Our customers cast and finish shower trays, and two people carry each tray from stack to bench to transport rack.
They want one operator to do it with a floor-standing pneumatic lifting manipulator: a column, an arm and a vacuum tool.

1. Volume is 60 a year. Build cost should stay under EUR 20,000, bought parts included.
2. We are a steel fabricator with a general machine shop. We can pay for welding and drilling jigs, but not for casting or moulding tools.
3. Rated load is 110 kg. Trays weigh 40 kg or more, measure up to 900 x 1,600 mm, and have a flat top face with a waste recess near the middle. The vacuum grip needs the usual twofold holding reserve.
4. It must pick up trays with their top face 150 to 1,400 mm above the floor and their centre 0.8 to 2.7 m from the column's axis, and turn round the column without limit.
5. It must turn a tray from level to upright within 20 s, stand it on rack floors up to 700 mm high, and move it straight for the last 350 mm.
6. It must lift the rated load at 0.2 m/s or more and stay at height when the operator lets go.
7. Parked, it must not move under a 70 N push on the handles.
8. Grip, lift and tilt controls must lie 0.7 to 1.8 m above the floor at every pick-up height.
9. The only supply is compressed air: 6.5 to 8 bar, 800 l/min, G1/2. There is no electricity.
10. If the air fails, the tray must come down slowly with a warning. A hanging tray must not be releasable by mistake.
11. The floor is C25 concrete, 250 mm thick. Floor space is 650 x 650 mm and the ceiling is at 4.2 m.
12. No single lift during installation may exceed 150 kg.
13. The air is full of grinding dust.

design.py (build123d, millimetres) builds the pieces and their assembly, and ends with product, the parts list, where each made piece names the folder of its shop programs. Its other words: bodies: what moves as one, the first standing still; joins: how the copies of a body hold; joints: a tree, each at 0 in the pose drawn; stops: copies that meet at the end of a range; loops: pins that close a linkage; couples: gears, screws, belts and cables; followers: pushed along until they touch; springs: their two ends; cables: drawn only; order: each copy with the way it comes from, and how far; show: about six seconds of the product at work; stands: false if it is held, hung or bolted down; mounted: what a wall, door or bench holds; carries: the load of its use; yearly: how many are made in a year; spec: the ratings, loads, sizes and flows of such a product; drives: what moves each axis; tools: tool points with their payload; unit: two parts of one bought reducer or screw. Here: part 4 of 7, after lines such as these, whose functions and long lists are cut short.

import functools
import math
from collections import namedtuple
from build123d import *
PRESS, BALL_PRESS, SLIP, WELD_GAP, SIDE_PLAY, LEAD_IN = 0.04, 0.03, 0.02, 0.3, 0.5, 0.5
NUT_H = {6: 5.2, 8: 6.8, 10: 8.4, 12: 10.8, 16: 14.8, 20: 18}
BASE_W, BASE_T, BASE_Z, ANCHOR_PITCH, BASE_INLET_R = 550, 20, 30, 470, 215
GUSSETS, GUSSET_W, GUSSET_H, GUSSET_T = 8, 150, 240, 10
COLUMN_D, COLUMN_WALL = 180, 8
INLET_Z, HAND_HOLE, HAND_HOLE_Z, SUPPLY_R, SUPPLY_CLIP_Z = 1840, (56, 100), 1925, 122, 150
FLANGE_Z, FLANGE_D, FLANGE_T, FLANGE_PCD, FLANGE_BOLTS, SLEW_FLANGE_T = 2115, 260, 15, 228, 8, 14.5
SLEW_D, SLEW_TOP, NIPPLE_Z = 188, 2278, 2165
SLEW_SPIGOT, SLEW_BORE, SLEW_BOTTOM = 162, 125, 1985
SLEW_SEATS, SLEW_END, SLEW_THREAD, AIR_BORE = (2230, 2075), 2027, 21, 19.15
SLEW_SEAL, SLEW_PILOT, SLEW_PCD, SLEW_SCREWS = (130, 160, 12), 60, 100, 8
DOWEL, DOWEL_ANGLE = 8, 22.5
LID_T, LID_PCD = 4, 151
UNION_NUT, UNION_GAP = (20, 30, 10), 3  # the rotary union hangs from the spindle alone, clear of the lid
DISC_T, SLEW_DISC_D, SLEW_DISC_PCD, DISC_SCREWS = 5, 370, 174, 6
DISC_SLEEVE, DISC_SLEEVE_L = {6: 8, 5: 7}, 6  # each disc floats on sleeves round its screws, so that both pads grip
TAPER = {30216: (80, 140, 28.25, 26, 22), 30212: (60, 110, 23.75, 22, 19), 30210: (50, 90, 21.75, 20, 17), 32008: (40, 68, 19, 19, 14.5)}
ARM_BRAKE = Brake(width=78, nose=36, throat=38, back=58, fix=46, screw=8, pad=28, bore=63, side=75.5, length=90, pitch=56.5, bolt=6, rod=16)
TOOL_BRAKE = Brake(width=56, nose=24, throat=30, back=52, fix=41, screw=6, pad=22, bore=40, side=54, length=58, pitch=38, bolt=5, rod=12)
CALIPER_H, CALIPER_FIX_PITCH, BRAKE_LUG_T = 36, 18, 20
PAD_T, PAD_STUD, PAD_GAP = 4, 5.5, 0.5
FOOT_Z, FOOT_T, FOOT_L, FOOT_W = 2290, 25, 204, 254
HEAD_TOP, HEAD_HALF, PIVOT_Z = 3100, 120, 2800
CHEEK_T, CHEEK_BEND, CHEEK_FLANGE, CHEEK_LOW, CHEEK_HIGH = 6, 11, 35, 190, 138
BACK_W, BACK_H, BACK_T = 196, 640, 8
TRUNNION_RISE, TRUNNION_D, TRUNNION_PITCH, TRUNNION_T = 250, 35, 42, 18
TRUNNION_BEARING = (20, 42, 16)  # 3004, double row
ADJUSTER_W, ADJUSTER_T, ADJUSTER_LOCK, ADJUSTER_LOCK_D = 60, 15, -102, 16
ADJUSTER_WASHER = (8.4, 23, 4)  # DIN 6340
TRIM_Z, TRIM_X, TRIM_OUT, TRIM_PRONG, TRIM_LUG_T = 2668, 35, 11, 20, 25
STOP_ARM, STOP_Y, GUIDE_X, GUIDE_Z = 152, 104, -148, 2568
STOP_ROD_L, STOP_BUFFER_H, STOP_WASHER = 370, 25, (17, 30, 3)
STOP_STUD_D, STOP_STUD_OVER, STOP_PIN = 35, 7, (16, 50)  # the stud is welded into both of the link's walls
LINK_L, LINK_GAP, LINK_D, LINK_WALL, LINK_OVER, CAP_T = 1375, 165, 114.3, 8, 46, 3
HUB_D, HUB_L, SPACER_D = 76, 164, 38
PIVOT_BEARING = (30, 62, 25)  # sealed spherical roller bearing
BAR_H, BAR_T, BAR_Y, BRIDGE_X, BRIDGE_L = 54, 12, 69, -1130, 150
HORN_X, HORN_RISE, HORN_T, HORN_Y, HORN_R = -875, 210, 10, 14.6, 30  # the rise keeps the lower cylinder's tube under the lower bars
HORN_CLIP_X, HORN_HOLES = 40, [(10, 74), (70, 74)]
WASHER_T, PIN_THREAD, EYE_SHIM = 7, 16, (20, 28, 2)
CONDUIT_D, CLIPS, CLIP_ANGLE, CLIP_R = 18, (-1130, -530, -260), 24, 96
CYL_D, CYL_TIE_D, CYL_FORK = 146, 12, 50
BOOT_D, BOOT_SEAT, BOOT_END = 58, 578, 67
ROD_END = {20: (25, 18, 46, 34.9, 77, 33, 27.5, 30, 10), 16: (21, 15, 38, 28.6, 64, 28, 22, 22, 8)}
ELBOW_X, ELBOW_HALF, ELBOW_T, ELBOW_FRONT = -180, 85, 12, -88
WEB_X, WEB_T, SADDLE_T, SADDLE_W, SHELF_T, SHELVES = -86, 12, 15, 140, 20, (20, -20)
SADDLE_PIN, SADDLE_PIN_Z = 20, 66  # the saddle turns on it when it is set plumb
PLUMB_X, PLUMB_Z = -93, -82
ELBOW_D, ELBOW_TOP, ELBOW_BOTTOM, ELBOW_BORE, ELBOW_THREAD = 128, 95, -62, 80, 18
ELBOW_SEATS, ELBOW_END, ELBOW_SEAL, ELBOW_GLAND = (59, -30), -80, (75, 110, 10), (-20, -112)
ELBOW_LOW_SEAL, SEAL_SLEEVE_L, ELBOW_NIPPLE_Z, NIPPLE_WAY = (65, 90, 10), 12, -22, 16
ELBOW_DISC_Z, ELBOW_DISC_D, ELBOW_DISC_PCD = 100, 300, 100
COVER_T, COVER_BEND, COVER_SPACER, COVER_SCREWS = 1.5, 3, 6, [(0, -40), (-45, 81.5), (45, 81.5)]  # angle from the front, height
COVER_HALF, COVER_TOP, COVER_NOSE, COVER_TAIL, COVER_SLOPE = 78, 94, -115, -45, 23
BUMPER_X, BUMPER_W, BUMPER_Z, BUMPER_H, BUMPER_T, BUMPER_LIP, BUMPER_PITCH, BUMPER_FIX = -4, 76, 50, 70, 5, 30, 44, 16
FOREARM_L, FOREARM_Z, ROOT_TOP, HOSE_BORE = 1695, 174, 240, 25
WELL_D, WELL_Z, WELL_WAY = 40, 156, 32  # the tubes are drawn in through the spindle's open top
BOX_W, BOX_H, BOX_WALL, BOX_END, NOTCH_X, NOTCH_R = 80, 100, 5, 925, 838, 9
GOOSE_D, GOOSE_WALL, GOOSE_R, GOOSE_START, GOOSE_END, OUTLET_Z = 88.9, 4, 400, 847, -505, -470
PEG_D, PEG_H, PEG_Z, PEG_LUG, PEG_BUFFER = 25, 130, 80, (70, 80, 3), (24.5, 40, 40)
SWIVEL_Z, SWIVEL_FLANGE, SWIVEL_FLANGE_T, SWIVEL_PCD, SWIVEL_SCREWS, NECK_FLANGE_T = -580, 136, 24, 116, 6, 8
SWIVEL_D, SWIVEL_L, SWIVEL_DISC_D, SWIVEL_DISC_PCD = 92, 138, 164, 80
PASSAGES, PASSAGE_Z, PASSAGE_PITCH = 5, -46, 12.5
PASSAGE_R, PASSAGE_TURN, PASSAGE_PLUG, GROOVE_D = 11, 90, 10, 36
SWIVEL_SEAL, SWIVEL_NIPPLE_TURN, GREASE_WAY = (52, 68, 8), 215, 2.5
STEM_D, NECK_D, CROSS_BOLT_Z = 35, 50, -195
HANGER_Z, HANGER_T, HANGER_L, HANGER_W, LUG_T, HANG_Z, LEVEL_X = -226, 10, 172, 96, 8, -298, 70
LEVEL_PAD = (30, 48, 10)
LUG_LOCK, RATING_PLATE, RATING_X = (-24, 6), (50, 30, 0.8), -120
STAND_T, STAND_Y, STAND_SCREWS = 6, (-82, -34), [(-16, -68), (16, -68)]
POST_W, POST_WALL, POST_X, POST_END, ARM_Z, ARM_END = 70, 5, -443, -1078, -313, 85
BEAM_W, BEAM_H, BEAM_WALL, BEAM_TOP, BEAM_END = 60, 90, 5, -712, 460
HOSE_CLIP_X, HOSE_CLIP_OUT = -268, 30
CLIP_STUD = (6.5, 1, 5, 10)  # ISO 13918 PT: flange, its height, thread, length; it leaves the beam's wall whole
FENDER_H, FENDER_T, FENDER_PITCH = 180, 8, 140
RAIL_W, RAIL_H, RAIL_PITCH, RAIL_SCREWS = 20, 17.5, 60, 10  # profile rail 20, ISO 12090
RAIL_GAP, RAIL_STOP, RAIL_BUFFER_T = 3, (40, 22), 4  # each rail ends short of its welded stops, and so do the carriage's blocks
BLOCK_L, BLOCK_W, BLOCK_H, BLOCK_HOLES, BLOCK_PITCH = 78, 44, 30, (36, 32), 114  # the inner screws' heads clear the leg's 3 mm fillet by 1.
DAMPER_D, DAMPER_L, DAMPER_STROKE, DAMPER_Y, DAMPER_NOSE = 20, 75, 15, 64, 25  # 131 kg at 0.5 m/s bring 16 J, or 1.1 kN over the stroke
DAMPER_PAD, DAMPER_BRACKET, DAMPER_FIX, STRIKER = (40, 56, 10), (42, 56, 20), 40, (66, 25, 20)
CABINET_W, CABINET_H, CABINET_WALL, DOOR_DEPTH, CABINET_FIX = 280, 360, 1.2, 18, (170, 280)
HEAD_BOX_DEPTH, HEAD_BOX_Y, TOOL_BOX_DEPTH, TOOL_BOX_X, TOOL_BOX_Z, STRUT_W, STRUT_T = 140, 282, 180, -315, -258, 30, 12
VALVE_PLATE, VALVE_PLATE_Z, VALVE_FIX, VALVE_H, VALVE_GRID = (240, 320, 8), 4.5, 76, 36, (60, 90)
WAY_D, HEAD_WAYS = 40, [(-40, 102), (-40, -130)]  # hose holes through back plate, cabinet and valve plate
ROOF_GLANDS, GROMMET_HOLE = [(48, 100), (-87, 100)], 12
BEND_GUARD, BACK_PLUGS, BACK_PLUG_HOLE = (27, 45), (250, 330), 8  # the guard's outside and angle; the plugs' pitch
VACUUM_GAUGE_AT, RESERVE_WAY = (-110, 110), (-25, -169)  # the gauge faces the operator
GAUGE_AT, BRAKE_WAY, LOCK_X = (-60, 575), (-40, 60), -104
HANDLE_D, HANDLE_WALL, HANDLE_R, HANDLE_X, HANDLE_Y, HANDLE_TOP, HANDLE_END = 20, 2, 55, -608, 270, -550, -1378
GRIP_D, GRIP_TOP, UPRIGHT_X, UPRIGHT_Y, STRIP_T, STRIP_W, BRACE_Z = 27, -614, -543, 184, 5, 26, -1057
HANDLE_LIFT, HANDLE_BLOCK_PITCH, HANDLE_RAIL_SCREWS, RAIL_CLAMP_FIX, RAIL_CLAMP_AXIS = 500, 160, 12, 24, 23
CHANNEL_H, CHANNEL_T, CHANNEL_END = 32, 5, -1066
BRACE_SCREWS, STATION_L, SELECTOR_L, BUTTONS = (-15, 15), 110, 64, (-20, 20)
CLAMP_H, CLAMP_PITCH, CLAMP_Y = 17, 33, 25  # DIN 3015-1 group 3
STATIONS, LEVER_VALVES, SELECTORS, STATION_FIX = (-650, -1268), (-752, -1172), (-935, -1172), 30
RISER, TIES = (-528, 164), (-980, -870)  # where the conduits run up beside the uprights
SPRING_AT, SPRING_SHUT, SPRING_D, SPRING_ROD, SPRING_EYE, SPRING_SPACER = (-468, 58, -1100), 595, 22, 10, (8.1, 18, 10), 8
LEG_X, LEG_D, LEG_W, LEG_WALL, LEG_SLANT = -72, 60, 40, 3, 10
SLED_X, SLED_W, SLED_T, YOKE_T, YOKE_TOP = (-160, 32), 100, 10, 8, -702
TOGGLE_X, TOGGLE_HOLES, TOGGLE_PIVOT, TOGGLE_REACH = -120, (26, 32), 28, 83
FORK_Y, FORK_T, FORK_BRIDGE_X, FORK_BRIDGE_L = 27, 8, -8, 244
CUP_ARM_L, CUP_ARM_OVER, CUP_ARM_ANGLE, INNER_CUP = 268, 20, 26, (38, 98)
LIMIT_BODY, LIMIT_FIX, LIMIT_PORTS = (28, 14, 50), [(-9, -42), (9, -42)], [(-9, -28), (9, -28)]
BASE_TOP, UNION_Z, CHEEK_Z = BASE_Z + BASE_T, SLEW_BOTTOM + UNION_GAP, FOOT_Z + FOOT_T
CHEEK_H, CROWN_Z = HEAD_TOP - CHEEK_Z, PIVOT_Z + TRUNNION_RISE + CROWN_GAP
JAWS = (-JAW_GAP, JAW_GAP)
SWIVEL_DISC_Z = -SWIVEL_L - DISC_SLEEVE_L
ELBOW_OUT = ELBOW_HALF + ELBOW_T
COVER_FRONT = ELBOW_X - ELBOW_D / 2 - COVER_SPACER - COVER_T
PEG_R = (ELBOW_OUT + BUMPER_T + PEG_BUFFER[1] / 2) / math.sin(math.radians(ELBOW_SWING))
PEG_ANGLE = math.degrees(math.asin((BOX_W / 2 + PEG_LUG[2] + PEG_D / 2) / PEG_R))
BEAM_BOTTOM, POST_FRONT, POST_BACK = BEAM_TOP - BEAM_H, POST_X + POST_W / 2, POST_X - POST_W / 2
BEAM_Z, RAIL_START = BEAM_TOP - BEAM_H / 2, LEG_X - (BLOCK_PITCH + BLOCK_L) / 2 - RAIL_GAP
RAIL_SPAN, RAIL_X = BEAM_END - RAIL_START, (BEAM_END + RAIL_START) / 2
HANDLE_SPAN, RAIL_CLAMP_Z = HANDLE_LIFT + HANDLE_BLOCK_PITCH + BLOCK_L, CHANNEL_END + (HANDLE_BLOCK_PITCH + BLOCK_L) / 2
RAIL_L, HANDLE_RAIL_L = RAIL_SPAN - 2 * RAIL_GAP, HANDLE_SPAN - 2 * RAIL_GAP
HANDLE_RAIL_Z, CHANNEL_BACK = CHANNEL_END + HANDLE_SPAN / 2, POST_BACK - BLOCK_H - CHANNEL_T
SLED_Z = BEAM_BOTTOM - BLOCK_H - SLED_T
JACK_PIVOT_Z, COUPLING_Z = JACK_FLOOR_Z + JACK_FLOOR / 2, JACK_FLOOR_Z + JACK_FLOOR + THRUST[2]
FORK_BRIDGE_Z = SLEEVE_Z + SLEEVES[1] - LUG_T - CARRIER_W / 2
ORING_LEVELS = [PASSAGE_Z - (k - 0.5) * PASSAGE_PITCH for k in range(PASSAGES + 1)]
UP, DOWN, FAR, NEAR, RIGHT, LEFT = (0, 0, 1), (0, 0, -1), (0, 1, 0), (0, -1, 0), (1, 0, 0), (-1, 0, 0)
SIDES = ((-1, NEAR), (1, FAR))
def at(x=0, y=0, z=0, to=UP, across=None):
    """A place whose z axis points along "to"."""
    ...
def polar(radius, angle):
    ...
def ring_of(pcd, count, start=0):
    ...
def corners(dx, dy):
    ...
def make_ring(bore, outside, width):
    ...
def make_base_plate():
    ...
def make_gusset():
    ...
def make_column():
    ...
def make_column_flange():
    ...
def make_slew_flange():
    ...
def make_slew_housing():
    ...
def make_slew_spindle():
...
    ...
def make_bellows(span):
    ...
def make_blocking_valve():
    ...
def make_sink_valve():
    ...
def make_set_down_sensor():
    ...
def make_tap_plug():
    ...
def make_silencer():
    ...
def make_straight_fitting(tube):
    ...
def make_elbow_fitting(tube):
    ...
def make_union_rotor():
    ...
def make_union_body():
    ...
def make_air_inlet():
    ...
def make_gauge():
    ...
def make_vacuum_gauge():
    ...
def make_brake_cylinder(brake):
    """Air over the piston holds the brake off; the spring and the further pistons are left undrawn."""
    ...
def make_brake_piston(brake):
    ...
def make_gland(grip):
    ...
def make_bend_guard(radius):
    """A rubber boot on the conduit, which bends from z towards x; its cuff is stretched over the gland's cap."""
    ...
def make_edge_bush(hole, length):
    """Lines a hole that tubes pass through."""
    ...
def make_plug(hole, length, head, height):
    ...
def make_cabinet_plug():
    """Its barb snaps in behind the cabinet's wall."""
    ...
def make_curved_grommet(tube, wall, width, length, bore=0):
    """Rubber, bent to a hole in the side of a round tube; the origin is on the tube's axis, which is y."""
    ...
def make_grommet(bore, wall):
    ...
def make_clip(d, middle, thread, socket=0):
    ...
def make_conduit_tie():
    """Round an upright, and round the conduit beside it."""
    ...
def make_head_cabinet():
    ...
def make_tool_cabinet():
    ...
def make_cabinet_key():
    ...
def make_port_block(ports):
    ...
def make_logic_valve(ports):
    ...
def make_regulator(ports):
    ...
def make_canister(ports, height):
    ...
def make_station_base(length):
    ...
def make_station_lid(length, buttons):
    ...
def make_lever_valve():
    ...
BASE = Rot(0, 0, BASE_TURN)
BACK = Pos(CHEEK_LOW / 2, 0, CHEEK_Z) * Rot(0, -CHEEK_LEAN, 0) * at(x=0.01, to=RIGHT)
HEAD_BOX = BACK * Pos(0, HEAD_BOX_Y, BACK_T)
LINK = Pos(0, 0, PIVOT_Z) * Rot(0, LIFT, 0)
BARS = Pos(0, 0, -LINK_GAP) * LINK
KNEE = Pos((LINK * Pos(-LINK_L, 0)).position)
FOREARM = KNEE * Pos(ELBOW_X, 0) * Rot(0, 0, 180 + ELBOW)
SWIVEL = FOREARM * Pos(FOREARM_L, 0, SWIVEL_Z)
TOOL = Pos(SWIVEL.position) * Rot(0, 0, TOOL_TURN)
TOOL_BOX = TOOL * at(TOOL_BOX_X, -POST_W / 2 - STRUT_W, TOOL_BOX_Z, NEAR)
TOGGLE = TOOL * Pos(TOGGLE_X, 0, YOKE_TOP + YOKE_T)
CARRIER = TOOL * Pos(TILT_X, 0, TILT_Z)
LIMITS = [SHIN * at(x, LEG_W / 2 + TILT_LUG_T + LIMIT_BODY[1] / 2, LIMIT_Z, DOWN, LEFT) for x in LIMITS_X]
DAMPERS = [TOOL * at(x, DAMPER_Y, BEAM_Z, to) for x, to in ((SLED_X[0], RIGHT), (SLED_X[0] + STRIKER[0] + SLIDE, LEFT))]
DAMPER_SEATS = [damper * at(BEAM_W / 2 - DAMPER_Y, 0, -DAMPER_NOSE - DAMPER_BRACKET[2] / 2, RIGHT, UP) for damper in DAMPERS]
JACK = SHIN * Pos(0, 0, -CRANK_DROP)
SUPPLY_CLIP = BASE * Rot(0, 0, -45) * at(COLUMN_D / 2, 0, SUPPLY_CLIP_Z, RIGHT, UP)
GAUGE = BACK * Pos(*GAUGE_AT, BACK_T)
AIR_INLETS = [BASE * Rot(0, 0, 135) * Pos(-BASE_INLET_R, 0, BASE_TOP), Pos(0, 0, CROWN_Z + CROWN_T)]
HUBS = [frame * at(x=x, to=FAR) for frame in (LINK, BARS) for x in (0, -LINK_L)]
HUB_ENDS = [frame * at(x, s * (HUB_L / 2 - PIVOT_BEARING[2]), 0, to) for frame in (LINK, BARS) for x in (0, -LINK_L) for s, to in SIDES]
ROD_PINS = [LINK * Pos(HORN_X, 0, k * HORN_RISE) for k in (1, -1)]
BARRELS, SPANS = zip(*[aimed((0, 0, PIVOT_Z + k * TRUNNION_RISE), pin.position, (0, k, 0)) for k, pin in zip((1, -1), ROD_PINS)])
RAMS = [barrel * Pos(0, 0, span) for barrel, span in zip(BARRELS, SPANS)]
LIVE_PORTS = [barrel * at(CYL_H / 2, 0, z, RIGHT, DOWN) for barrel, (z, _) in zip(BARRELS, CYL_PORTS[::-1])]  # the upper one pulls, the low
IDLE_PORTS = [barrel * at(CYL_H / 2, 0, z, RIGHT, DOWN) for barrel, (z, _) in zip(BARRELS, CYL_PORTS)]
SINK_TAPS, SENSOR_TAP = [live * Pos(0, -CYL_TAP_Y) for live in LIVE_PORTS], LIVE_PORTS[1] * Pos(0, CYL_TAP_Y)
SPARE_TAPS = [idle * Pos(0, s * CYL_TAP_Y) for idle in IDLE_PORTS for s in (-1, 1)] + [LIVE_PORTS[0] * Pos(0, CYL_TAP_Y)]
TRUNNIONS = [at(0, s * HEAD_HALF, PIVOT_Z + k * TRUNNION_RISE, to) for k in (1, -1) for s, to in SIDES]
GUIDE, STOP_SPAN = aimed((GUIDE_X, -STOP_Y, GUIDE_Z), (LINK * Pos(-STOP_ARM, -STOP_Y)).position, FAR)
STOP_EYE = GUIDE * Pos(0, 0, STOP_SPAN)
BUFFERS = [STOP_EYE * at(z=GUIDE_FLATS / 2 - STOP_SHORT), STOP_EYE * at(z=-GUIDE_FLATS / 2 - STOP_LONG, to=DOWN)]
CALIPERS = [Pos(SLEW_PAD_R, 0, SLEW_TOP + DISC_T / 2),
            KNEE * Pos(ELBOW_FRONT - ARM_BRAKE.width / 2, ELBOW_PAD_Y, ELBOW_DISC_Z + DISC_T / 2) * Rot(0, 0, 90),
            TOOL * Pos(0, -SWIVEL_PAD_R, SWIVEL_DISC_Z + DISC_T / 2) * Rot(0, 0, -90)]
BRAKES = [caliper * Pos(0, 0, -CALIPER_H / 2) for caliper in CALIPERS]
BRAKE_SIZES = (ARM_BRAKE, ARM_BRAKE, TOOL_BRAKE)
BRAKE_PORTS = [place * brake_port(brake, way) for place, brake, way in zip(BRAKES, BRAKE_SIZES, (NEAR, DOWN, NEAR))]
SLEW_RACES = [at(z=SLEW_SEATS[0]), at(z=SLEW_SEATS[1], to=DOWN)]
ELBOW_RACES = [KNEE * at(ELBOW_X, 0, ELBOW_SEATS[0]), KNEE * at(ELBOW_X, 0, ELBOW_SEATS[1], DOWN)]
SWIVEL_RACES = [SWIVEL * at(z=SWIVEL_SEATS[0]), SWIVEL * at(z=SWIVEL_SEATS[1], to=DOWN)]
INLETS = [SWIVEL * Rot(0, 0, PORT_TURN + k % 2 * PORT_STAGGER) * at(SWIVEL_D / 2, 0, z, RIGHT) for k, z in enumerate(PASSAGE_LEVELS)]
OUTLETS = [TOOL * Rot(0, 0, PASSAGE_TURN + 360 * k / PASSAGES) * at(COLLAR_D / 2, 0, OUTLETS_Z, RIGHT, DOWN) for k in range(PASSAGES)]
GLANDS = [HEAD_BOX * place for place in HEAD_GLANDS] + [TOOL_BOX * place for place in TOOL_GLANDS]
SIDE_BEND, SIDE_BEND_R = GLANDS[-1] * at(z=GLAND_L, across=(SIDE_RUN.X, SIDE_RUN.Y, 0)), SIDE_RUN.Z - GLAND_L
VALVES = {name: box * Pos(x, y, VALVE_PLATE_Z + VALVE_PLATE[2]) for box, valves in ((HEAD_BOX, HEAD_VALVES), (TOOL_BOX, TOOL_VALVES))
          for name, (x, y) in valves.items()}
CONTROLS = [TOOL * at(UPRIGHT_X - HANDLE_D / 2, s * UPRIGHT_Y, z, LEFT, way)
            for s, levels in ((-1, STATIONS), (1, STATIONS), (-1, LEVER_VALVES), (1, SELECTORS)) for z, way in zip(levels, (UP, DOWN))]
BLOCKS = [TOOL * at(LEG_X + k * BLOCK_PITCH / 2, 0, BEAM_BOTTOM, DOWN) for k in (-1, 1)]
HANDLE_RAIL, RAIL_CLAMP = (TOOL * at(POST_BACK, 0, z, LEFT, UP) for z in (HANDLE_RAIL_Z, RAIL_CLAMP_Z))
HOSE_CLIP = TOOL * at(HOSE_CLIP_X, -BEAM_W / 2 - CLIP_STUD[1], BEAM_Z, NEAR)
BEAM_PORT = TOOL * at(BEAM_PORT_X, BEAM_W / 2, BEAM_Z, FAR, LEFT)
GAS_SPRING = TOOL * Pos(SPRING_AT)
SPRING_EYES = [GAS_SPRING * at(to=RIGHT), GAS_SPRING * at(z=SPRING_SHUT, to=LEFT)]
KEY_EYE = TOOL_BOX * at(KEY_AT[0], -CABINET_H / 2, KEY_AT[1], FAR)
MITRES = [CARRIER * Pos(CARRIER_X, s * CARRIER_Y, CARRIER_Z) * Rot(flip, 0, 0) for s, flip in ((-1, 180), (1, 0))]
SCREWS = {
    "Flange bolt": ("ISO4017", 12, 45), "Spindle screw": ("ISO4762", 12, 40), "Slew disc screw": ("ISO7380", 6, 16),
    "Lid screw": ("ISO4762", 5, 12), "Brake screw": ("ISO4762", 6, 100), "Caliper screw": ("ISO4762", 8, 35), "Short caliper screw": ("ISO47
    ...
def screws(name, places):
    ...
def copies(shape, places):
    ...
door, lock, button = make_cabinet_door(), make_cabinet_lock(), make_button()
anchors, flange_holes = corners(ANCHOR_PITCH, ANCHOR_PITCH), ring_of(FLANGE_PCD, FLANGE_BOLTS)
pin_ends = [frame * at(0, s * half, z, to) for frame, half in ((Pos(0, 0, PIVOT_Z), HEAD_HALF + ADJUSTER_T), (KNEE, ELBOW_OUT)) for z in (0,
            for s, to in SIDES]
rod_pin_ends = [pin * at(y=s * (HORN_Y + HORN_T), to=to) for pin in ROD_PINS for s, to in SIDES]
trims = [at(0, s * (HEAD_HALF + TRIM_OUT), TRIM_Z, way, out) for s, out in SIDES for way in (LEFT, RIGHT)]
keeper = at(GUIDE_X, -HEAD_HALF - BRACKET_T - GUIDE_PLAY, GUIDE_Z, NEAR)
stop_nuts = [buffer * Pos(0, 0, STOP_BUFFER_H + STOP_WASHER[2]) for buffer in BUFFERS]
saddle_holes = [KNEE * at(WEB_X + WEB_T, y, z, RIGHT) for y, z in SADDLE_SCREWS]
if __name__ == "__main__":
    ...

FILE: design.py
    elbow_stops = [KNEE * at(BUMPER_X, s * (ELBOW_OUT + BUMPER_T), BUMPER_Z, (0, -s, 0), (s, 0, 0)) for s in (-1, 1)]
    swivel_holes = [SWIVEL * Pos(x, y) for x, y in ring_of(SWIVEL_PCD, SWIVEL_SCREWS)]
    fender_holes = [TOOL * at(POST_FRONT + FENDER_T, 0, POST_END + (FENDER_H + k * FENDER_PITCH) / 2, RIGHT) for k in (-1, 1)]
    handle_ends = [TOOL * at(POST_BACK, 0, CHANNEL_END, DOWN, FAR), TOOL * at(POST_BACK, 0, CHANNEL_END + HANDLE_SPAN, UP, NEAR)]
    handle_stops = [end * Pos(0, 0, RAIL_BUFFER_T) for end in handle_ends]
    slew_sleeves = [Pos(x, y, SLEW_TOP) for x, y in ring_of(SLEW_DISC_PCD, DISC_SCREWS)]
    elbow_sleeves = [FOREARM * at(x, y, ELBOW_DISC_Z + DISC_SLEEVE_L, DOWN) for x, y in ring_of(ELBOW_DISC_PCD, DISC_SCREWS)]
    swivel_sleeves = [SWIVEL * at(x, y, -SWIVEL_L, DOWN) for x, y in ring_of(SWIVEL_DISC_PCD, 4)]
    cover_holes = [KNEE * Pos(ELBOW_X, 0) * place for place in COVER_FIX]
    jack_pivots = [JACK * at(0, s * LEG_W / 2, JACK_PIVOT_Z, to) for s, to in SIDES]
    tube_ends = [mitre * Rot(0, 0, CUP_ARM_ANGLE) * at(x=CUP_ARM_L + CUP_ARM_OVER, to=RIGHT) for mitre in MITRES]
    tube_ends += [CARRIER * at(FORK_BRIDGE_X, s * FORK_BRIDGE_L / 2, FORK_BRIDGE_Z, to) for s, to in SIDES]
    ties = [TOOL * at(UPRIGHT_X, s * UPRIGHT_Y, z, UP, (RISER[0] - UPRIGHT_X, s * (RISER[1] - UPRIGHT_Y), 0)) for s in (-1, 1) for z in TIES]
    caliper_holes = [CALIPERS[n] * at(BRAKE_SIZES[n].fix, s * (BRAKE_SIZES[n].width / 2 + t), k * CALIPER_FIX_PITCH / 2, (0, s, 0))
                     for n, s, t in ((0, 1, BRAKE_LUG_T), (1, -1, BRAKE_LUG_T), (2, 1, STAND_T), (2, -1, STAND_T)) for k in (-1, 1)]
    pad_seats = [caliper * seat for caliper in CALIPERS for seat in (at(z=JAWS[0]), at(z=JAWS[1], to=DOWN))]
    brake_holes = [place * at(x, y, -brake.length, DOWN) for place, brake in zip(BRAKES, BRAKE_SIZES) for x, y in corners(brake.pitch, brake.pitch)]
    adjuster_locks = [at(0, s * (HEAD_HALF + ADJUSTER_T), PIVOT_Z + ADJUSTER_LOCK, to) for s, to in SIDES]
    damper_backs = [damper * Pos(0, 0, -DAMPER_NOSE - DAMPER_BRACKET[2]) for damper in DAMPERS]
    limit_holes = [valve * at(x, LIMIT_BODY[1] / 2, z, FAR) for valve in LIMITS for x, z in LIMIT_FIX]
    conduit_z, conduit_y = polar(CLIP_R, CLIP_ANGLE)
    lug_y = POST_W / 2 + SIDE_PLAY
    hanger_holes = [TOOL * at(0, s * (lug_y + LUG_T), HANG_Z, to) for s, to in SIDES]
    assembly = Compound(children=[
        *copies(make_anchor_stud(), [BASE * Pos(x, y) for x, y in anchors]),  # Anchor stud
        *copies(make_nut(20), [BASE * Pos(x, y, z) for z in (BASE_Z - NUT_H[20], BASE_TOP + 3) for x, y in anchors]),  # Anchor nut
        *copies(make_ring(21, 37, 3), [BASE * Pos(x, y, BASE_TOP) for x, y in anchors]),  # Anchor washer
        BASE * Pos(0, 0, BASE_Z) * make_base_plate(),  # Base plate-1
        *copies(make_gusset(), [BASE * Rot(0, 0, 360 * (k + 0.5) / GUSSETS) * at(COLUMN_D / 2, GUSSET_T / 2, BASE_TOP, NEAR) for k in range(GUSSETS)]),  # Gusset
        Pos(0, 0, BASE_TOP) * make_column(),  # Column-1
        at(0, COLUMN_D / 2, INLET_Z, FAR) * make_gland(10),  # Supply gland-1
        SUPPLY_CLIP * make_clip(10, SUPPLY_R - COLUMN_D / 2, 6),  # Supply clip-1
        at(z=HAND_HOLE_Z, to=FAR) * make_curved_grommet(COLUMN_D, COLUMN_WALL, *HAND_HOLE),  # Hand hole plug-1
        Pos(0, 0, FLANGE_Z - FLANGE_T) * make_column_flange(),  # Column flange-1
        Pos(0, 0, FLANGE_Z) * make_slew_flange(),  # Slew flange-1
        *screws("Flange bolt", [Pos(x, y, FLANGE_Z + SLEW_FLANGE_T) for x, y in flange_holes]),  # Flange bolt
        *copies(make_nyloc(12), [at(x, y, FLANGE_Z - FLANGE_T, DOWN) for x, y in flange_holes]),  # Flange nut
        Pos(0, 0, SLEW_BOTTOM) * make_slew_housing(),  # Slew housing-1
        *copies(make_grease_nipple(), [at(0, -SLEW_D / 2, NIPPLE_Z, NEAR), KNEE * at(ELBOW_X, ELBOW_D / 2, ELBOW_NIPPLE_Z, FAR), SWIVEL * SWIVEL_NIPPLE]),  # Grease nipple
        *copies(make_taper_cup(30216), SLEW_RACES),  # Slew bearing cup
        *copies(make_taper_cone(30216), SLEW_RACES),  # Slew bearing cone
        Pos(0, 0, SLEW_TOP - SLEW_SEAL[2]) * make_shaft_seal(*SLEW_SEAL),  # Slew seal-1
        Pos(0, 0, SLEW_END) * make_slew_spindle(),  # Slew spindle-1
        SLEW_RACES[1] * Pos(0, 0, TAPER[30216][2]) * make_locknut(80),  # Slew locknut-1
        Pos(0, 0, SLEW_END) * make_union_rotor(),  # Union rotor-1
        Pos(0, 0, SLEW_END) * make_union_body(),  # Union body-1
        Pos(0, 0, SLEW_BOTTOM - LID_T) * make_slew_lid(),  # Slew lid-1
        at(z=UNION_Z, to=DOWN) * make_nut(*UNION_NUT),  # Union nut-1
        *screws("Lid screw", [at(x, y, SLEW_BOTTOM - LID_T, DOWN) for x, y in ring_of(LID_PCD, 4)]),  # Lid screw
        Pos(0, 0, SLEW_TOP) * make_slew_disc(),  # Slew disc-1
        *copies(make_ring(6.2, DISC_SLEEVE[6], DISC_SLEEVE_L), slew_sleeves + elbow_sleeves),  # Disc sleeve
        *screws("Slew disc screw", [sleeve * Pos(0, 0, DISC_SLEEVE_L) for sleeve in slew_sleeves]),  # Slew disc screw
        Pos(0, 0, CHEEK_Z) * make_straight_fitting(10),  # Spindle fitting-1

        *copies(make_caliper(), CALIPERS[:2]),  # Caliper
        *copies(make_brake_cylinder(ARM_BRAKE), BRAKES[:2]),  # Brake cylinder
        *copies(make_brake_piston(ARM_BRAKE), BRAKES[:2]),  # Brake piston
        *copies(make_stud_pad(ARM_BRAKE.pad, PAD_T, 6, PAD_STUD), pad_seats[:4]),  # Brake pad
        *screws("Brake screw", brake_holes[:8]),  # Brake screw
        CALIPERS[2] * make_swivel_caliper(),  # Swivel caliper-1
        BRAKES[2] * make_brake_cylinder(TOOL_BRAKE),  # Swivel brake cylinder-1
        BRAKES[2] * make_brake_piston(TOOL_BRAKE),  # Swivel brake piston-1
        *copies(make_stud_pad(TOOL_BRAKE.pad, PAD_T, 6, PAD_STUD), pad_seats[4:]),  # Swivel brake pad
        *screws("Swivel brake screw", brake_holes[8:]),  # Swivel brake screw
        *copies(make_ring(8.4, 16, 1.6), caliper_holes[:4]),  # Caliper washer
        *copies(make_ring(6.4, 12, 1.6), caliper_holes[4:]),  # Stand washer
        *screws("Caliper screw", [hole * Pos(0, 0, 1.6) for hole in caliper_holes[:4]]),  # Caliper screw
        *screws("Short caliper screw", [hole * Pos(0, 0, 1.6) for hole in caliper_holes[4:]]),  # Short caliper screw
        *copies(make_elbow_fitting(4), BRAKE_PORTS + INLETS[1:] + OUTLETS[1:]),  # Elbow fitting
        *copies(make_elbow_fitting(8), [INLETS[0], OUTLETS[0], BEAM_PORT]),  # Supply elbow

        Pos(0, 0, FOOT_Z) * make_head_foot(),  # Head foot-1
        *copies(make_dowel(DOWEL, 30), [Pos(x, y, FOOT_Z - 14) for x, y in ring_of(SLEW_PCD, 2, DOWEL_ANGLE)]),  # Head dowel
        *screws("Spindle screw", [Pos(x, y, CHEEK_Z) for x, y in ring_of(SLEW_PCD, SLEW_SCREWS)]),  # Spindle screw
        *copies(make_head_cheek(), [at(0, s * HEAD_HALF, CHEEK_Z, (0, -s, 0), (s, 0, 0)) for s in (-1, 1)]),  # Head cheek
        BACK * make_head_back(),  # Head back-1
        Pos(0, 0, CROWN_Z) * make_head_crown(),  # Head crown-1
        at(0, ARM_BRAKE.width / 2 + BRAKE_LUG_T, SLEW_TOP + DISC_T / 2, NEAR) * make_slew_brake_lug(),  # Slew brake lug-1
        *copies(make_trim_lug(), [at(0, s * (HEAD_HALF - CHEEK_T), TRIM_Z - TRIM_LUG_T / 2, UP, (s, 0, 0)) for s in (-1, 1)]),  # Trim lug
        *screws("Trim screw", [trim * Pos(0, 0, ADJUSTER_W / 2 + SCREWS["Trim screw"][2]) for trim in trims]),  # Trim screw
        *copies(make_nut(12, 18, 6), [trim * Pos(0, 0, TRIM_X + TRIM_PRONG) * Rot(0, 0, 30) for trim in trims]),  # Trim nut
        *copies(make_adjuster_plate(), [at(0, y, PIVOT_Z, NEAR) for y in (-HEAD_HALF, HEAD_HALF + ADJUSTER_T)]),  # Adjuster plate
        *copies(make_ring(*ADJUSTER_WASHER), adjuster_locks),  # Adjuster washer
        *screws("Adjuster screw", [place * Pos(0, 0, ADJUSTER_WASHER[2]) for place in adjuster_locks]),  # Adjuster screw
        *copies(make_trunnion_housing(), TRUNNIONS),  # Trunnion housing
        *copies(make_outer_ring(*TRUNNION_BEARING), TRUNNIONS),  # Trunnion outer ring
        *copies(make_inner_ring(*TRUNNION_BEARING), TRUNNIONS),  # Trunnion inner ring
        *screws("Trunnion screw", [place * Pos(x, y, TRUNNION_T) for place in TRUNNIONS for x, y in corners(TRUNNION_PITCH, TRUNNION_PITCH)]),  # Trunnion screw
        *copies(make_air_inlet(), AIR_INLETS),  # Air inlet
        GAUGE * make_gauge(),  # Gauge-1

        LINK * make_link_tube(),  # Link tube-1
        *copies(make_link_cap(), [LINK * at(x=LINK_OVER, to=RIGHT), LINK * at(x=-LINK_L - LINK_OVER, to=LEFT)]),  # Link cap
        *copies(make_upper_horn(), [LINK * at(HORN_X, y, 0, NEAR) for y in (-HORN_Y, HORN_Y + HORN_T)]),  # Upper horn
        *copies(make_lower_horn(), [LINK * at(HORN_X, y, 0, FAR) for y in (-HORN_Y - HORN_T, HORN_Y)]),  # Lower horn
        LINK * at(x=-STOP_ARM, to=NEAR) * make_stop_stud(),  # Stop stud-1
        *copies(make_clip(CONDUIT_D, CLIP_R - LINK_D / 2, 6), [LINK * Rot(-CLIP_ANGLE, 0, 0) * at(x, 0, -LINK_D / 2, DOWN) for x in CLIPS]),  # Conduit clip
        LINK * at(HORN_X + HORN_CLIP_X, -HORN_Y - HORN_T, -conduit_z, NEAR) * make_clip(CONDUIT_D, conduit_y - HORN_Y - HORN_T, 6),  # Horn clip-1
        *copies(make_lower_bar(), [BARS * at(y=y, to=NEAR) for y in (-BAR_Y, BAR_Y + BAR_T)]),  # Lower bar
        BARS * Pos(BRIDGE_X, 0, -16) * make_bar_bridge(),  # Bar bridge-1
        *copies(make_hub(), HUBS),  # Hub
        *copies(make_outer_ring(*PIVOT_BEARING), HUB_ENDS),  # Pivot outer ring
        *copies(make_inner_ring(*PIVOT_BEARING), HUB_ENDS),  # Pivot inner ring
        *copies(make_hub_spacer(), [hub * Pos(0, 0, PIVOT_BEARING[2] - HUB_L / 2) for hub in HUBS]),  # Hub spacer
        *copies(make_main_spacer(), [LINK * at(y=s * HUB_L / 2, to=to) for s, to in SIDES]),  # Main spacer
        *copies(make_adjuster_spacer(), [BARS * at(y=s * HUB_L / 2, to=to) for s, to in SIDES]),  # Adjuster spacer
        *copies(make_elbow_spacer(), [KNEE * at(0, s * HUB_L / 2, z, to) for z in (0, -LINK_GAP) for s, to in SIDES]),  # Elbow spacer
        *copies(make_head_pin(), HUBS[0::2]),  # Head pin
        *copies(make_elbow_pin(), HUBS[1::2]),  # Elbow pin
        *copies(make_rod_pin(), [pin * at(to=FAR) for pin in ROD_PINS]),  # Rod pin
        *copies(make_pivot_washer(), pin_ends),  # Pivot washer
        *copies(make_rod_washer(), rod_pin_ends),  # Rod washer
        *screws("Pin screw", [end * Pos(0, 0, WASHER_T) for end in pin_ends + rod_pin_ends]),  # Pin screw

        *copies(make_cylinder_barrel(), BARRELS),  # Cylinder barrel
        *copies(make_cylinder_rod(), RAMS),  # Cylinder rod
        *copies(make_trunnion_pin(), [barrel * at(to=FAR) for barrel in BARRELS]),  # Trunnion pin
        *screws("Fork set screw", [barrel * at(0, y, -(TRUNNION_D - SLIP) / 2 - 10, DOWN) for barrel in BARRELS for y in (-CYL_FORK, CYL_FORK)]),  # Fork set screw
        *copies(make_blocking_valve(), LIVE_PORTS),  # Blocking valve
        *copies(make_silencer(), IDLE_PORTS),  # Silencer
        *copies(make_sink_valve(), SINK_TAPS),  # Sink valve
        SENSOR_TAP * make_set_down_sensor(),  # Set down sensor-1

        *copies(make_tap_plug(), SPARE_TAPS),  # Tap plug
        *copies(make_nut(20, 30, 10), [ram * at(z=-ROD_END[20][4], to=DOWN) for ram in RAMS]),  # Rod nut
        *copies(make_rod_end(20), RAMS),  # Rod eye
        *copies(make_rod_end_ball(20), ROD_PINS),  # Rod eye ball
        *copies(make_ring(*EYE_SHIM), [pin * at(y=s * ROD_END[20][0] / 2, to=to) for pin in ROD_PINS for s, to in SIDES]),  # Eye shim
        BARRELS[0] * Pos(0, 0, BOOT_SEAT) * make_bellows(SPANS[0]),  # Upper bellows-1
        BARRELS[1] * Pos(0, 0, BOOT_SEAT) * make_bellows(SPANS[1]),  # Lower bellows-1

        at(GUIDE_X, -HEAD_HALF, GUIDE_Z, NEAR) * make_stop_bracket(),  # Stop bracket-1
        GUIDE * at(to=NEAR, across=UP) * make_stop_guide(),  # Stop guide-1
        STOP_EYE * make_rod_end(16),  # Stop eye-1
        STOP_EYE * make_rod_end_ball(16),  # Stop eye ball-1
        *screws("Stop rod", [STOP_EYE * Pos(0, 0, -39)]),  # Stop rod
        *copies(make_ring(15.5, 30, STOP_BUFFER_H), BUFFERS),  # Stop buffer
        *copies(make_ring(*STOP_WASHER), [buffer * Pos(0, 0, STOP_BUFFER_H) for buffer in BUFFERS]),  # Stop washer
        *copies(make_nut(16), stop_nuts),  # Stop nut
        *copies(make_nut(16, 24, 8), [nut * Pos(0, 0, NUT_H[16]) for nut in stop_nuts] + [STOP_EYE * at(z=-ROD_END[16][4], to=DOWN)]),  # Stop lock nut
        LINK * at(-STOP_ARM, -STOP_Y - ROD_END[16][0] / 2 - SIDE_PLAY, 0, NEAR) * make_shoulder_screw(*STOP_PIN),  # Stop pin-1
        keeper * make_ring(6.4, 30, 2),  # Keeper washer-1
        *screws("Keeper screw", [keeper * Pos(0, 0, 2)]),  # Keeper screw

        *copies(make_elbow_cheek(), [KNEE * at(y=y, to=NEAR) for y in (-ELBOW_HALF, ELBOW_OUT)]),  # Elbow cheek
        KNEE * at(x=WEB_X, to=RIGHT) * make_elbow_web(),  # Elbow web-1
        KNEE * at(x=ELBOW_FRONT, to=RIGHT) * make_elbow_brake_lug(),  # Elbow brake lug-1
        KNEE * at(x=WEB_X - SADDLE_T, to=RIGHT) * make_elbow_saddle(),  # Elbow saddle-1
        *copies(make_elbow_shelf(), [KNEE * Pos(ELBOW_X, 0, z) for z in SHELVES]),  # Elbow shelf
        KNEE * Pos(ELBOW_X, 0) * make_elbow_housing(),  # Elbow housing-1
        KNEE * at(WEB_X - SADDLE_T, 0, SADDLE_PIN_Z, RIGHT) * make_dowel(SADDLE_PIN, 26),  # Saddle pin-1
        *copies(make_ring(13, 24, 2.5), saddle_holes),  # Saddle washer
        *screws("Saddle screw", [hole * Pos(0, 0, 2.5) for hole in saddle_holes]),  # Saddle screw
        *screws("Plumb screw", [KNEE * at(PLUMB_X, s * (SADDLE_W / 2 + SCREWS["Plumb screw"][2]), PLUMB_Z, to) for s, to in SIDES]),  # Plumb screw
        *copies(make_nut(12), [KNEE * at(PLUMB_X, s * ELBOW_OUT, PLUMB_Z, to) for s, to in SIDES]),  # Plumb nut
        *copies(make_elbow_stop(), elbow_stops),  # Elbow stop
        *screws("Stop screw", [stop * at(k * BUMPER_PITCH / 2, BUMPER_FIX, 0, DOWN) for stop in elbow_stops for k in (-1, 1)]),  # Stop screw
        KNEE * make_elbow_cover(),  # Elbow cover-1
        KNEE * Pos(COVER_FRONT + COVER_T, 0, COVER_NOSE) * Rot(0, COVER_SLOPE, 0) * Pos(0, 0, -COVER_T) * make_cover_floor(),  # Cover floor-1
        *copies(make_ring(5.3, 10, COVER_SPACER), cover_holes),  # Cover spacer
        *screws("Cover screw", [hole * Pos(0, 0, COVER_SPACER + COVER_T) for hole in cover_holes]),  # Cover screw
        ELBOW_RACES[0] * make_taper_cup(30212),  # Elbow top cup-1
        ELBOW_RACES[0] * make_taper_cone(30212),  # Elbow top cone-1
        ELBOW_RACES[1] * make_taper_cup(30210),  # Elbow bottom cup-1
        ELBOW_RACES[1] * make_taper_cone(30210),  # Elbow bottom cone-1
        ELBOW_RACES[1] * Pos(0, 0, TAPER[30210][2]) * make_seal_sleeve(),  # Seal sleeve-1
        ELBOW_RACES[1] * Pos(0, 0, TAPER[30210][2] + SEAL_SLEEVE_L) * make_locknut(50),  # Elbow locknut-1
        FOREARM * Pos(0, 0, ELBOW_BOTTOM) * make_shaft_seal(*ELBOW_LOW_SEAL),  # Elbow bottom seal-1
        FOREARM * Pos(0, 0, ELBOW_TOP - ELBOW_SEAL[2]) * make_shaft_seal(*ELBOW_SEAL),  # Elbow seal-1

        FOREARM * make_elbow_spindle(),  # Elbow spindle-1
        FOREARM * Pos(0, 0, ELBOW_DISC_Z + DISC_SLEEVE_L) * make_disc_hub(),  # Disc hub-1
        FOREARM * Pos(0, 0, ELBOW_DISC_Z) * make_elbow_disc(),  # Elbow disc-1
        *screws("Elbow disc screw", [sleeve * Pos(0, 0, DISC_SLEEVE_L) for sleeve in elbow_sleeves]),  # Elbow disc screw
        FOREARM * Pos(0, 0, FOREARM_Z) * make_forearm_box(),  # Forearm box-1
        FOREARM * make_gooseneck(),  # Gooseneck-1
        FOREARM * at(GOOSE_START - LUG_T, 0, FOREARM_Z, RIGHT) * make_box_bulkhead(),  # Box bulkhead-1
        *copies(make_box_end(), [FOREARM * at(BOX_END, 0, FOREARM_Z, RIGHT, across) for across in (FAR, NEAR)]),  # Box end
        FOREARM * at(polar(PEG_R, PEG_ANGLE)[0], BOX_W / 2, FOREARM_Z, FAR) * make_peg_lug(),  # Peg lug-1
        FOREARM * Pos(*polar(PEG_R, PEG_ANGLE), PEG_Z) * make_stop_peg(),  # Stop peg-1
        FOREARM * Pos(*polar(PEG_R, PEG_ANGLE), PEG_Z) * make_ring(*PEG_BUFFER),  # Peg buffer-1
        *copies(make_edge_bush(HOSE_BORE, 12), [FOREARM * at(z=ELBOW_END, to=DOWN), FOREARM * at(z=WELL_Z)]),  # Spindle bush
        FOREARM * Pos(0, 0, ROOT_TOP) * make_plug(WELL_D, 12, WELL_D + 5, 1.5),  # Spindle plug-1
        FOREARM * at(FOREARM_L, 0, OUTLET_Z, LEFT) * make_curved_grommet(GOOSE_D, GOOSE_WALL, HOSE_BORE, HOSE_BORE, 19),  # Outlet grommet-1
        SWIVEL * Pos(0, 0, NECK_FLANGE_T + 4) * make_reducer(),  # Reducer-1
        SWIVEL * make_neck_flange(),  # Neck flange-1
        SWIVEL * make_swivel_housing(),  # Swivel housing-1
        *screws("Swivel screw", [hole * Pos(0, 0, NECK_FLANGE_T) for hole in swivel_holes]),  # Swivel screw
        *copies(make_nyloc(8), [hole * at(z=-SWIVEL_FLANGE_T, to=DOWN) for hole in swivel_holes]),  # Swivel nut
        SWIVEL * Pos(0, 0, SWIVEL_DISC_Z) * make_swivel_disc(),  # Swivel disc-1
        *copies(make_ring(5.2, DISC_SLEEVE[5], DISC_SLEEVE_L), swivel_sleeves),  # Swivel disc sleeve
        *screws("Swivel disc screw", [sleeve * Pos(0, 0, DISC_SLEEVE_L) for sleeve in swivel_sleeves]),  # Swivel disc screw
        *copies(make_taper_cup(32008), SWIVEL_RACES),  # Swivel bearing cup
        *copies(make_taper_cone(32008), SWIVEL_RACES),  # Swivel bearing cone
        SWIVEL_RACES[0] * Pos(0, 0, TAPER[32008][2]) * make_locknut(40),  # Swivel locknut-1
        SWIVEL * Pos(0, 0, -SWIVEL_L) * make_shaft_seal(*SWIVEL_SEAL),  # Swivel seal-1
        TOOL * make_swivel_shaft(),  # Swivel shaft-1
        *screws("Passage plug", [TOOL * Pos(x, y, -2.5) for x, y in ring_of(2 * PASSAGE_R, PASSAGES, PASSAGE_TURN)]),  # Passage plug
        *copies(make_o_ring(GROOVE_D, 2.5), [TOOL * Pos(0, 0, z) for z in ORING_LEVELS]),  # O ring

        TOOL * Pos(0, 0, HANGER_Z) * make_hanger_neck(),  # Hanger neck-1
        *screws("Cross bolt", [TOOL * at(NECK_D / 2, 0, CROSS_BOLT_Z, RIGHT)]),  # Cross bolt
        TOOL * at(-NECK_D / 2, 0, CROSS_BOLT_Z, LEFT) * make_nyloc(10),  # Cross nut-1
        TOOL * Pos(0, 0, HANGER_Z - HANGER_T) * make_hanger_plate(),  # Hanger plate-1
        *copies(make_hanger_lug(), [TOOL * at(0, y, HANG_Z, NEAR) for y in (-lug_y, lug_y + LUG_T)]),  # Hanger lug
        *copies(make_ring(13, 24, 2.5), hanger_holes),  # Hanger washer
        *screws("Hanger bolt", [hanger_holes[0] * Pos(0, 0, 2.5)]),  # Hanger bolt
        hanger_holes[1] * Pos(0, 0, 2.5) * make_nyloc(12),  # Hanger nut-1
        *screws("Lug screw", [TOOL * at(LUG_LOCK[0], s * (POST_W / 2 + SCREWS["Lug screw"][2]), HANG_Z + LUG_LOCK[1], to) for s, to in SIDES]),  # Lug screw
        *copies(make_level_pad(), [TOOL * Pos(k * LEVEL_X, 0, ARM_Z + POST_W / 2) for k in (-1, 1)]),  # Level pad
        *screws("Level screw", [TOOL * Pos(k * LEVEL_X, 0, ARM_Z + POST_W / 2 + LEVEL_PAD[2] + SCREWS["Level screw"][2]) for k in (-1, 1)]),  # Level screw
        *copies(make_nut(10), [TOOL * Pos(k * LEVEL_X, 0, HANGER_Z) for k in (-1, 1)]),  # Level nut
        TOOL * Pos(0, 0, HANGER_Z) * make_caliper_foot(),  # Caliper foot-1
        *copies(make_caliper_cheek(), [TOOL * at(x=x, to=RIGHT) for x in (-TOOL_BRAKE.width / 2 - STAND_T, TOOL_BRAKE.width / 2)]),  # Caliper cheek
        *screws("Stand screw", [TOOL * at(x, y, HANGER_Z - HANGER_T, DOWN) for x, y in STAND_SCREWS]),  # Stand screw
        TOOL * Pos(0, 0, ARM_Z) * make_tool_arm(),  # Tool arm-1
        TOOL * at(RATING_X, -POST_W / 2, ARM_Z, NEAR) * make_rating_plate(),  # Rating plate-1
        TOOL * at(ARM_END, 0, ARM_Z, RIGHT) * make_arm_cap(),  # Arm cap-1
        TOOL * Pos(POST_X, 0, POST_END) * make_post(),  # Post-1
        TOOL * at(POST_FRONT, 0, POST_END + FENDER_H / 2, RIGHT) * make_fender(),  # Fender-1
        *copies(make_ring(5.3, 10, 1), fender_holes),  # Fender washer
        *screws("Fender screw", [hole * Pos(0, 0, 1) for hole in fender_holes]),  # Fender screw
        TOOL * Pos(0, 0, BEAM_Z) * make_beam(),  # Beam-1
        HOSE_CLIP * at(to=DOWN) * make_stud_pad(*CLIP_STUD),  # Clip stud-1
        HOSE_CLIP * make_clip(CONDUIT_D, HOSE_CLIP_OUT, CLIP_STUD[2], CLIP_STUD[3] + 2),  # Hose clip-1
        *copies(make_damper_pad(), DAMPER_SEATS),  # Damper pad
        *copies(make_damper_bracket(), damper_backs),  # Damper bracket
        *screws("Damper screw", [seat * Pos(0, k * DAMPER_FIX / 2, DAMPER_PAD[2] + DAMPER_BRACKET[0]) for seat in DAMPER_SEATS for k in (-1, 1)]),  # Damper screw
        *copies(make_damper(), DAMPERS),  # Damper
        *copies(make_damper_plunger(), [DAMPERS[0], DAMPERS[1] * Pos(0, 0, DAMPER_STROKE)]),  # Damper plunger
        *copies(make_nut(DAMPER_D, 30, 10), [back * at(to=DOWN) for back in damper_backs]),  # Damper nut
        *copies(make_beam_brace(), [TOOL * at(POST_FRONT, y, BEAM_TOP, NEAR) for y in (STRIP_T - 22, 22)]),  # Beam brace
        TOOL * at(BEAM_END, 0, BEAM_TOP, RIGHT) * make_beam_cap(),  # Beam cap-1
        *copies(make_rail_stop(), [TOOL * at(RAIL_START - LUG_T, 0, BEAM_BOTTOM, RIGHT), *handle_stops]),  # Rail stop
        *copies(make_rail_stop(RAIL_BUFFER_T), handle_ends),  # Rail buffer
        *copies(make_box_strut(), [TOOL * Pos(TOOL_BOX_X + k * CABINET_FIX[0] / 2, -(POST_W + STRUT_W) / 2, TOOL_BOX_Z) for k in (-1, 1)]),  # Box strut

        HEAD_BOX * make_head_cabinet(),  # Head cabinet-1
        HEAD_BOX * Pos(0, 0, HEAD_BOX_DEPTH) * door,  # Head door-1
        HEAD_BOX * Pos(LOCK_X, 0, HEAD_BOX_DEPTH) * lock,  # Head door lock-1
        HEAD_BOX * Pos(0, 0, VALVE_PLATE_Z) * make_head_valve_plate(),  # Head valve plate-1
        TOOL_BOX * make_tool_cabinet(),  # Tool cabinet-1
        TOOL_BOX * Pos(0, 0, TOOL_BOX_DEPTH) * door,  # Tool door-1
        TOOL_BOX * Pos(LOCK_X, 0, TOOL_BOX_DEPTH) * lock,  # Tool door lock-1
        KEY_EYE * make_cabinet_key(),  # Cabinet key-1
        TOOL_BOX * Pos(0, 0, VALVE_PLATE_Z) * make_tool_valve_plate(),  # Tool valve plate-1
        *screws("Cabinet screw", [box * Pos(x, y, VALVE_PLATE_Z + VALVE_PLATE[2]) for box in (HEAD_BOX, TOOL_BOX) for x, y in corners(*CABINET_FIX)]),  # Cabinet screw
        *copies(make_gland(CONDUIT_D), GLANDS + [KNEE * at(WEB_X + WEB_T, *ELBOW_GLAND, RIGHT), HEAD_BOX * at(*HEAD_WAYS[0], -BACK_T, DOWN)]),  # Gland
        *copies(make_nut(25, 30, 4), [gland * at(z=-CABINET_WALL, to=DOWN) for gland in GLANDS]),  # Gland nut
        HEAD_BOX * GAUGE_WAY * make_grommet(4, CABINET_WALL),  # Gauge grommet-1
        BACK * Pos(*BRAKE_WAY, BACK_T) * make_grommet(4, BACK_T),  # Brake grommet-1
        HEAD_BOX * Pos(*HEAD_WAYS[1], VALVE_PLATE_Z + VALVE_PLATE[2]) * make_edge_bush(WAY_D, 22),  # Cabinet bush-1
        HEAD_BOX * VENT_WAY * make_plug(GROMMET_HOLE, 6, 28, 12),  # Cabinet vent-1
        TOOL_BOX * at(*RESERVE_WAY, 0, DOWN) * make_grommet(8, CABINET_WALL),  # Reserve grommet-1
        *copies(make_cabinet_plug(), [TOOL_BOX * at(x, y, 0, DOWN) for x, y in corners(*BACK_PLUGS)]),  # Cabinet plug
        SIDE_BEND * make_bend_guard(SIDE_BEND_R),  # Bend guard-1
        TOOL_BOX * VACUUM_GAUGE_WAY * make_vacuum_gauge(),  # Vacuum gauge-1
        VALVES["Air filter"] * make_canister(4, 60),  # Air filter-1
        VALVES["Supply monitor"] * make_regulator(4),  # Supply monitor-1
        VALVES["Flow amplifier"] * make_canister(4, 52),  # Flow amplifier-1
        VALVES["Pilot monitor"] * make_logic_valve(5),  # Pilot monitor-1
        VALVES["Head signal block"] * make_port_block(7),  # Head signal block-1
        VALVES["Pilot shuttle"] * make_logic_valve(4),  # Pilot shuttle-1
        VALVES["Empty regulator"] * make_regulator(2),  # Empty regulator-1
        VALVES["Load regulator"] * make_regulator(2),  # Load regulator-1
        VALVES["Button logic"] * make_logic_valve(6),  # Button logic-1
        VALVES["Tilt valve"] * make_logic_valve(5),  # Tilt valve-1
        VALVES["Supply block"] * make_port_block(5),  # Supply block-1
        VALVES["Tool signal block"] * make_port_block(6),  # Tool signal block-1
        VALVES["Vacuum vessel"] * make_canister(4, 90),  # Vacuum vessel-1
        VALVES["Grip valve"] * make_logic_valve(6),  # Grip valve-1
        VALVES["Release interlock"] * make_regulator(3),  # Release interlock-1
        VALVES["Tilt regulator"] * make_regulator(2),  # Tilt regulator-1
        VALVES["Vacuum sensing valve"] * make_regulator(4),  # Vacuum sensing valve-1
        VALVES["Ejector"] * make_canister(3, 70),  # Ejector-1
        VALVES["Lever logic"] * make_logic_valve(6),  # Lever logic-1
        VALVES["Selector valve"] * make_logic_valve(3),  # Selector valve-1
        *screws("Valve screw", [valve * Pos(0, k * VALVE_FIX / 2, 3) for valve in VALVES.values() for k in (-1, 1)]),  # Valve screw

        HANDLE_RAIL * make_rail(HANDLE_RAIL_L, HANDLE_RAIL_SCREWS),  # Handle rail-1
        *screws("Handle rail screw", [HANDLE_RAIL * Pos((k - (HANDLE_RAIL_SCREWS - 1) / 2) * RAIL_PITCH, 0, 9) for k in range(HANDLE_RAIL_SCREWS)]),  # Handle rail screw
        *copies(make_rail_block(), [RAIL_CLAMP * Pos(k * HANDLE_BLOCK_PITCH / 2, 0) for k in (-1, 1)]),  # Handle block
        RAIL_CLAMP * make_rail_clamp(),  # Rail clamp-1
        RAIL_CLAMP * at(0, POST_W / 2 + 2, RAIL_CLAMP_AXIS, FAR, LEFT) * make_clamping_lever(),  # Rail clamp lever-1
        TOOL * at(CHANNEL_BACK, 0, RAIL_CLAMP_Z, UP, NEAR) * make_handle_channel(),  # Handle channel-1
        *screws("Channel screw", [RAIL_CLAMP * Pos(z, y, BLOCK_H + CHANNEL_T) for z, y in CHANNEL_SCREWS]),  # Channel screw
        *copies(make_spring_lug(), [eye * Pos(0, 0, SPRING_EYE[2] / 2 + SPRING_SPACER) for eye in SPRING_EYES]),  # Spring lug
        GAS_SPRING * make_gas_spring_rod(),  # Gas spring rod-1
        GAS_SPRING * Pos(0, 0, SPRING_SHUT) * make_gas_spring_tube(),  # Gas spring tube-1
        *copies(make_ring(8.4, 14, SPRING_SPACER), [eye * Pos(0, 0, SPRING_EYE[2] / 2) for eye in SPRING_EYES]),  # Spring spacer
        *screws("Spring screw", [eye * at(z=-SPRING_EYE[2] / 2, to=DOWN) for eye in SPRING_EYES]),  # Spring screw
        TOOL * Pos(0, 0, HANDLE_TOP - CLAMP_H - LUG_T) * make_handle_bracket(),  # Handle bracket-1
        TOOL * Pos(0, 0, BRACE_Z - LUG_T) * make_brace_bracket(),  # Brace bracket-1
        TOOL * Pos(HANDLE_X, 0, HANDLE_END) * make_handle_bow(),  # Handle bow-1
        TOOL * Pos(UPRIGHT_X, -UPRIGHT_Y, HANDLE_END) * make_near_upright(),  # Near upright-1
        TOOL * Pos(UPRIGHT_X, UPRIGHT_Y, HANDLE_END) * make_far_upright(),  # Far upright-1
        TOOL * Pos(0, 0, HANDLE_END - STRIP_T) * make_handle_strip(),  # Handle strip-1
        *copies(make_handle_tab(), [TOOL * Pos(UPRIGHT_X, s * UPRIGHT_Y, HANDLE_TOP - STRIP_T / 2) for s in (-1, 1)]),  # Handle tab
        TOOL * Pos(UPRIGHT_X, 0, BRACE_Z) * make_handle_brace(),  # Handle brace-1
        *screws("Brace screw", [TOOL * Pos(UPRIGHT_X, y, BRACE_Z + STRIP_T) for y in BRACE_SCREWS]),  # Brace screw
        *copies(make_ring(HANDLE_D, GRIP_D, GRIP_TOP - HANDLE_END - 4), [TOOL * Pos(HANDLE_X, s * HANDLE_Y, HANDLE_END + 4) for s in (-1, 1)]),  # Grip
        *copies(make_pipe_clamp_half(), [TOOL * at(HANDLE_X, s * CLAMP_Y, HANDLE_TOP, to) for to in (DOWN, UP) for s in (-1, 1)]),  # Pipe clamp half
        *screws("Clamp screw", [TOOL * Pos(HANDLE_X + x, y, HANDLE_TOP + CLAMP_H) for x, y in corners(CLAMP_PITCH, 2 * CLAMP_Y)]),  # Clamp screw
        *copies(make_station_base(STATION_L), CONTROLS[:4]),  # Station base
        *copies(make_station_lid(STATION_L, BUTTONS), CONTROLS[:4]),  # Station lid
        *copies(button, [station * Pos(x, 0) for station in CONTROLS[:4] for x in BUTTONS]),  # Button

        *copies(make_lever_valve(), CONTROLS[4:6]),  # Lever valve
        *copies(make_station_base(SELECTOR_L), CONTROLS[6:]),  # Brake selector base
        *copies(make_station_lid(SELECTOR_L, (0,)), CONTROLS[6:]),  # Brake selector lid
        *copies(button, CONTROLS[6:]),  # Brake selector knob
        *screws("Control screw", [control * at(k * STATION_FIX / 2, 0, -HANDLE_D, DOWN) for control in CONTROLS for k in (-1, 1)]),  # Control screw
        *copies(make_conduit_tie(), ties),  # Conduit tie

        TOOL * at(RAIL_X, 0, BEAM_BOTTOM, DOWN) * make_rail(RAIL_L, RAIL_SCREWS),  # Rail-1
        *screws("Rail screw", [TOOL * at(RAIL_X + (k - (RAIL_SCREWS - 1) / 2) * RAIL_PITCH, 0, BEAM_BOTTOM - 9, DOWN) for k in range(RAIL_SCREWS)]),  # Rail screw
        *copies(make_rail_block(), BLOCKS),  # Rail block
        TOOL * Pos(0, 0, SLED_Z) * make_sled(),  # Sled-1
        *screws("Block screw", [place * Pos(x, y, BLOCK_H + SLED_T) for place in BLOCKS for x, y in corners(*BLOCK_HOLES)]),  # Block screw
        *copies(make_yoke_side(), [TOOL * at(SLED_X[0], y, SLED_Z + SLED_T, NEAR) for y in (YOKE_T - SLED_W / 2, SLED_W / 2)]),  # Yoke side
        TOOL * Pos(0, 0, YOKE_TOP) * make_yoke_top(),  # Yoke top-1
        TOOL * Pos(SLED_X[0], (SLED_W + STRIKER[1]) / 2, BEAM_Z) * make_striker(),  # Striker-1
        TOGGLE * make_toggle_base(),  # Toggle base-1
        TOGGLE * Pos(0, 0, TOGGLE_PIVOT) * make_toggle_lever(),  # Toggle lever-1
        TOOL * Pos(TOGGLE_X + TOGGLE_REACH, 0, BEAM_TOP) * make_toggle_pad(),  # Toggle pad-1
        *screws("Toggle screw", [TOGGLE * Pos(x, y, 3) for x, y in corners(*TOGGLE_HOLES)]),  # Toggle screw
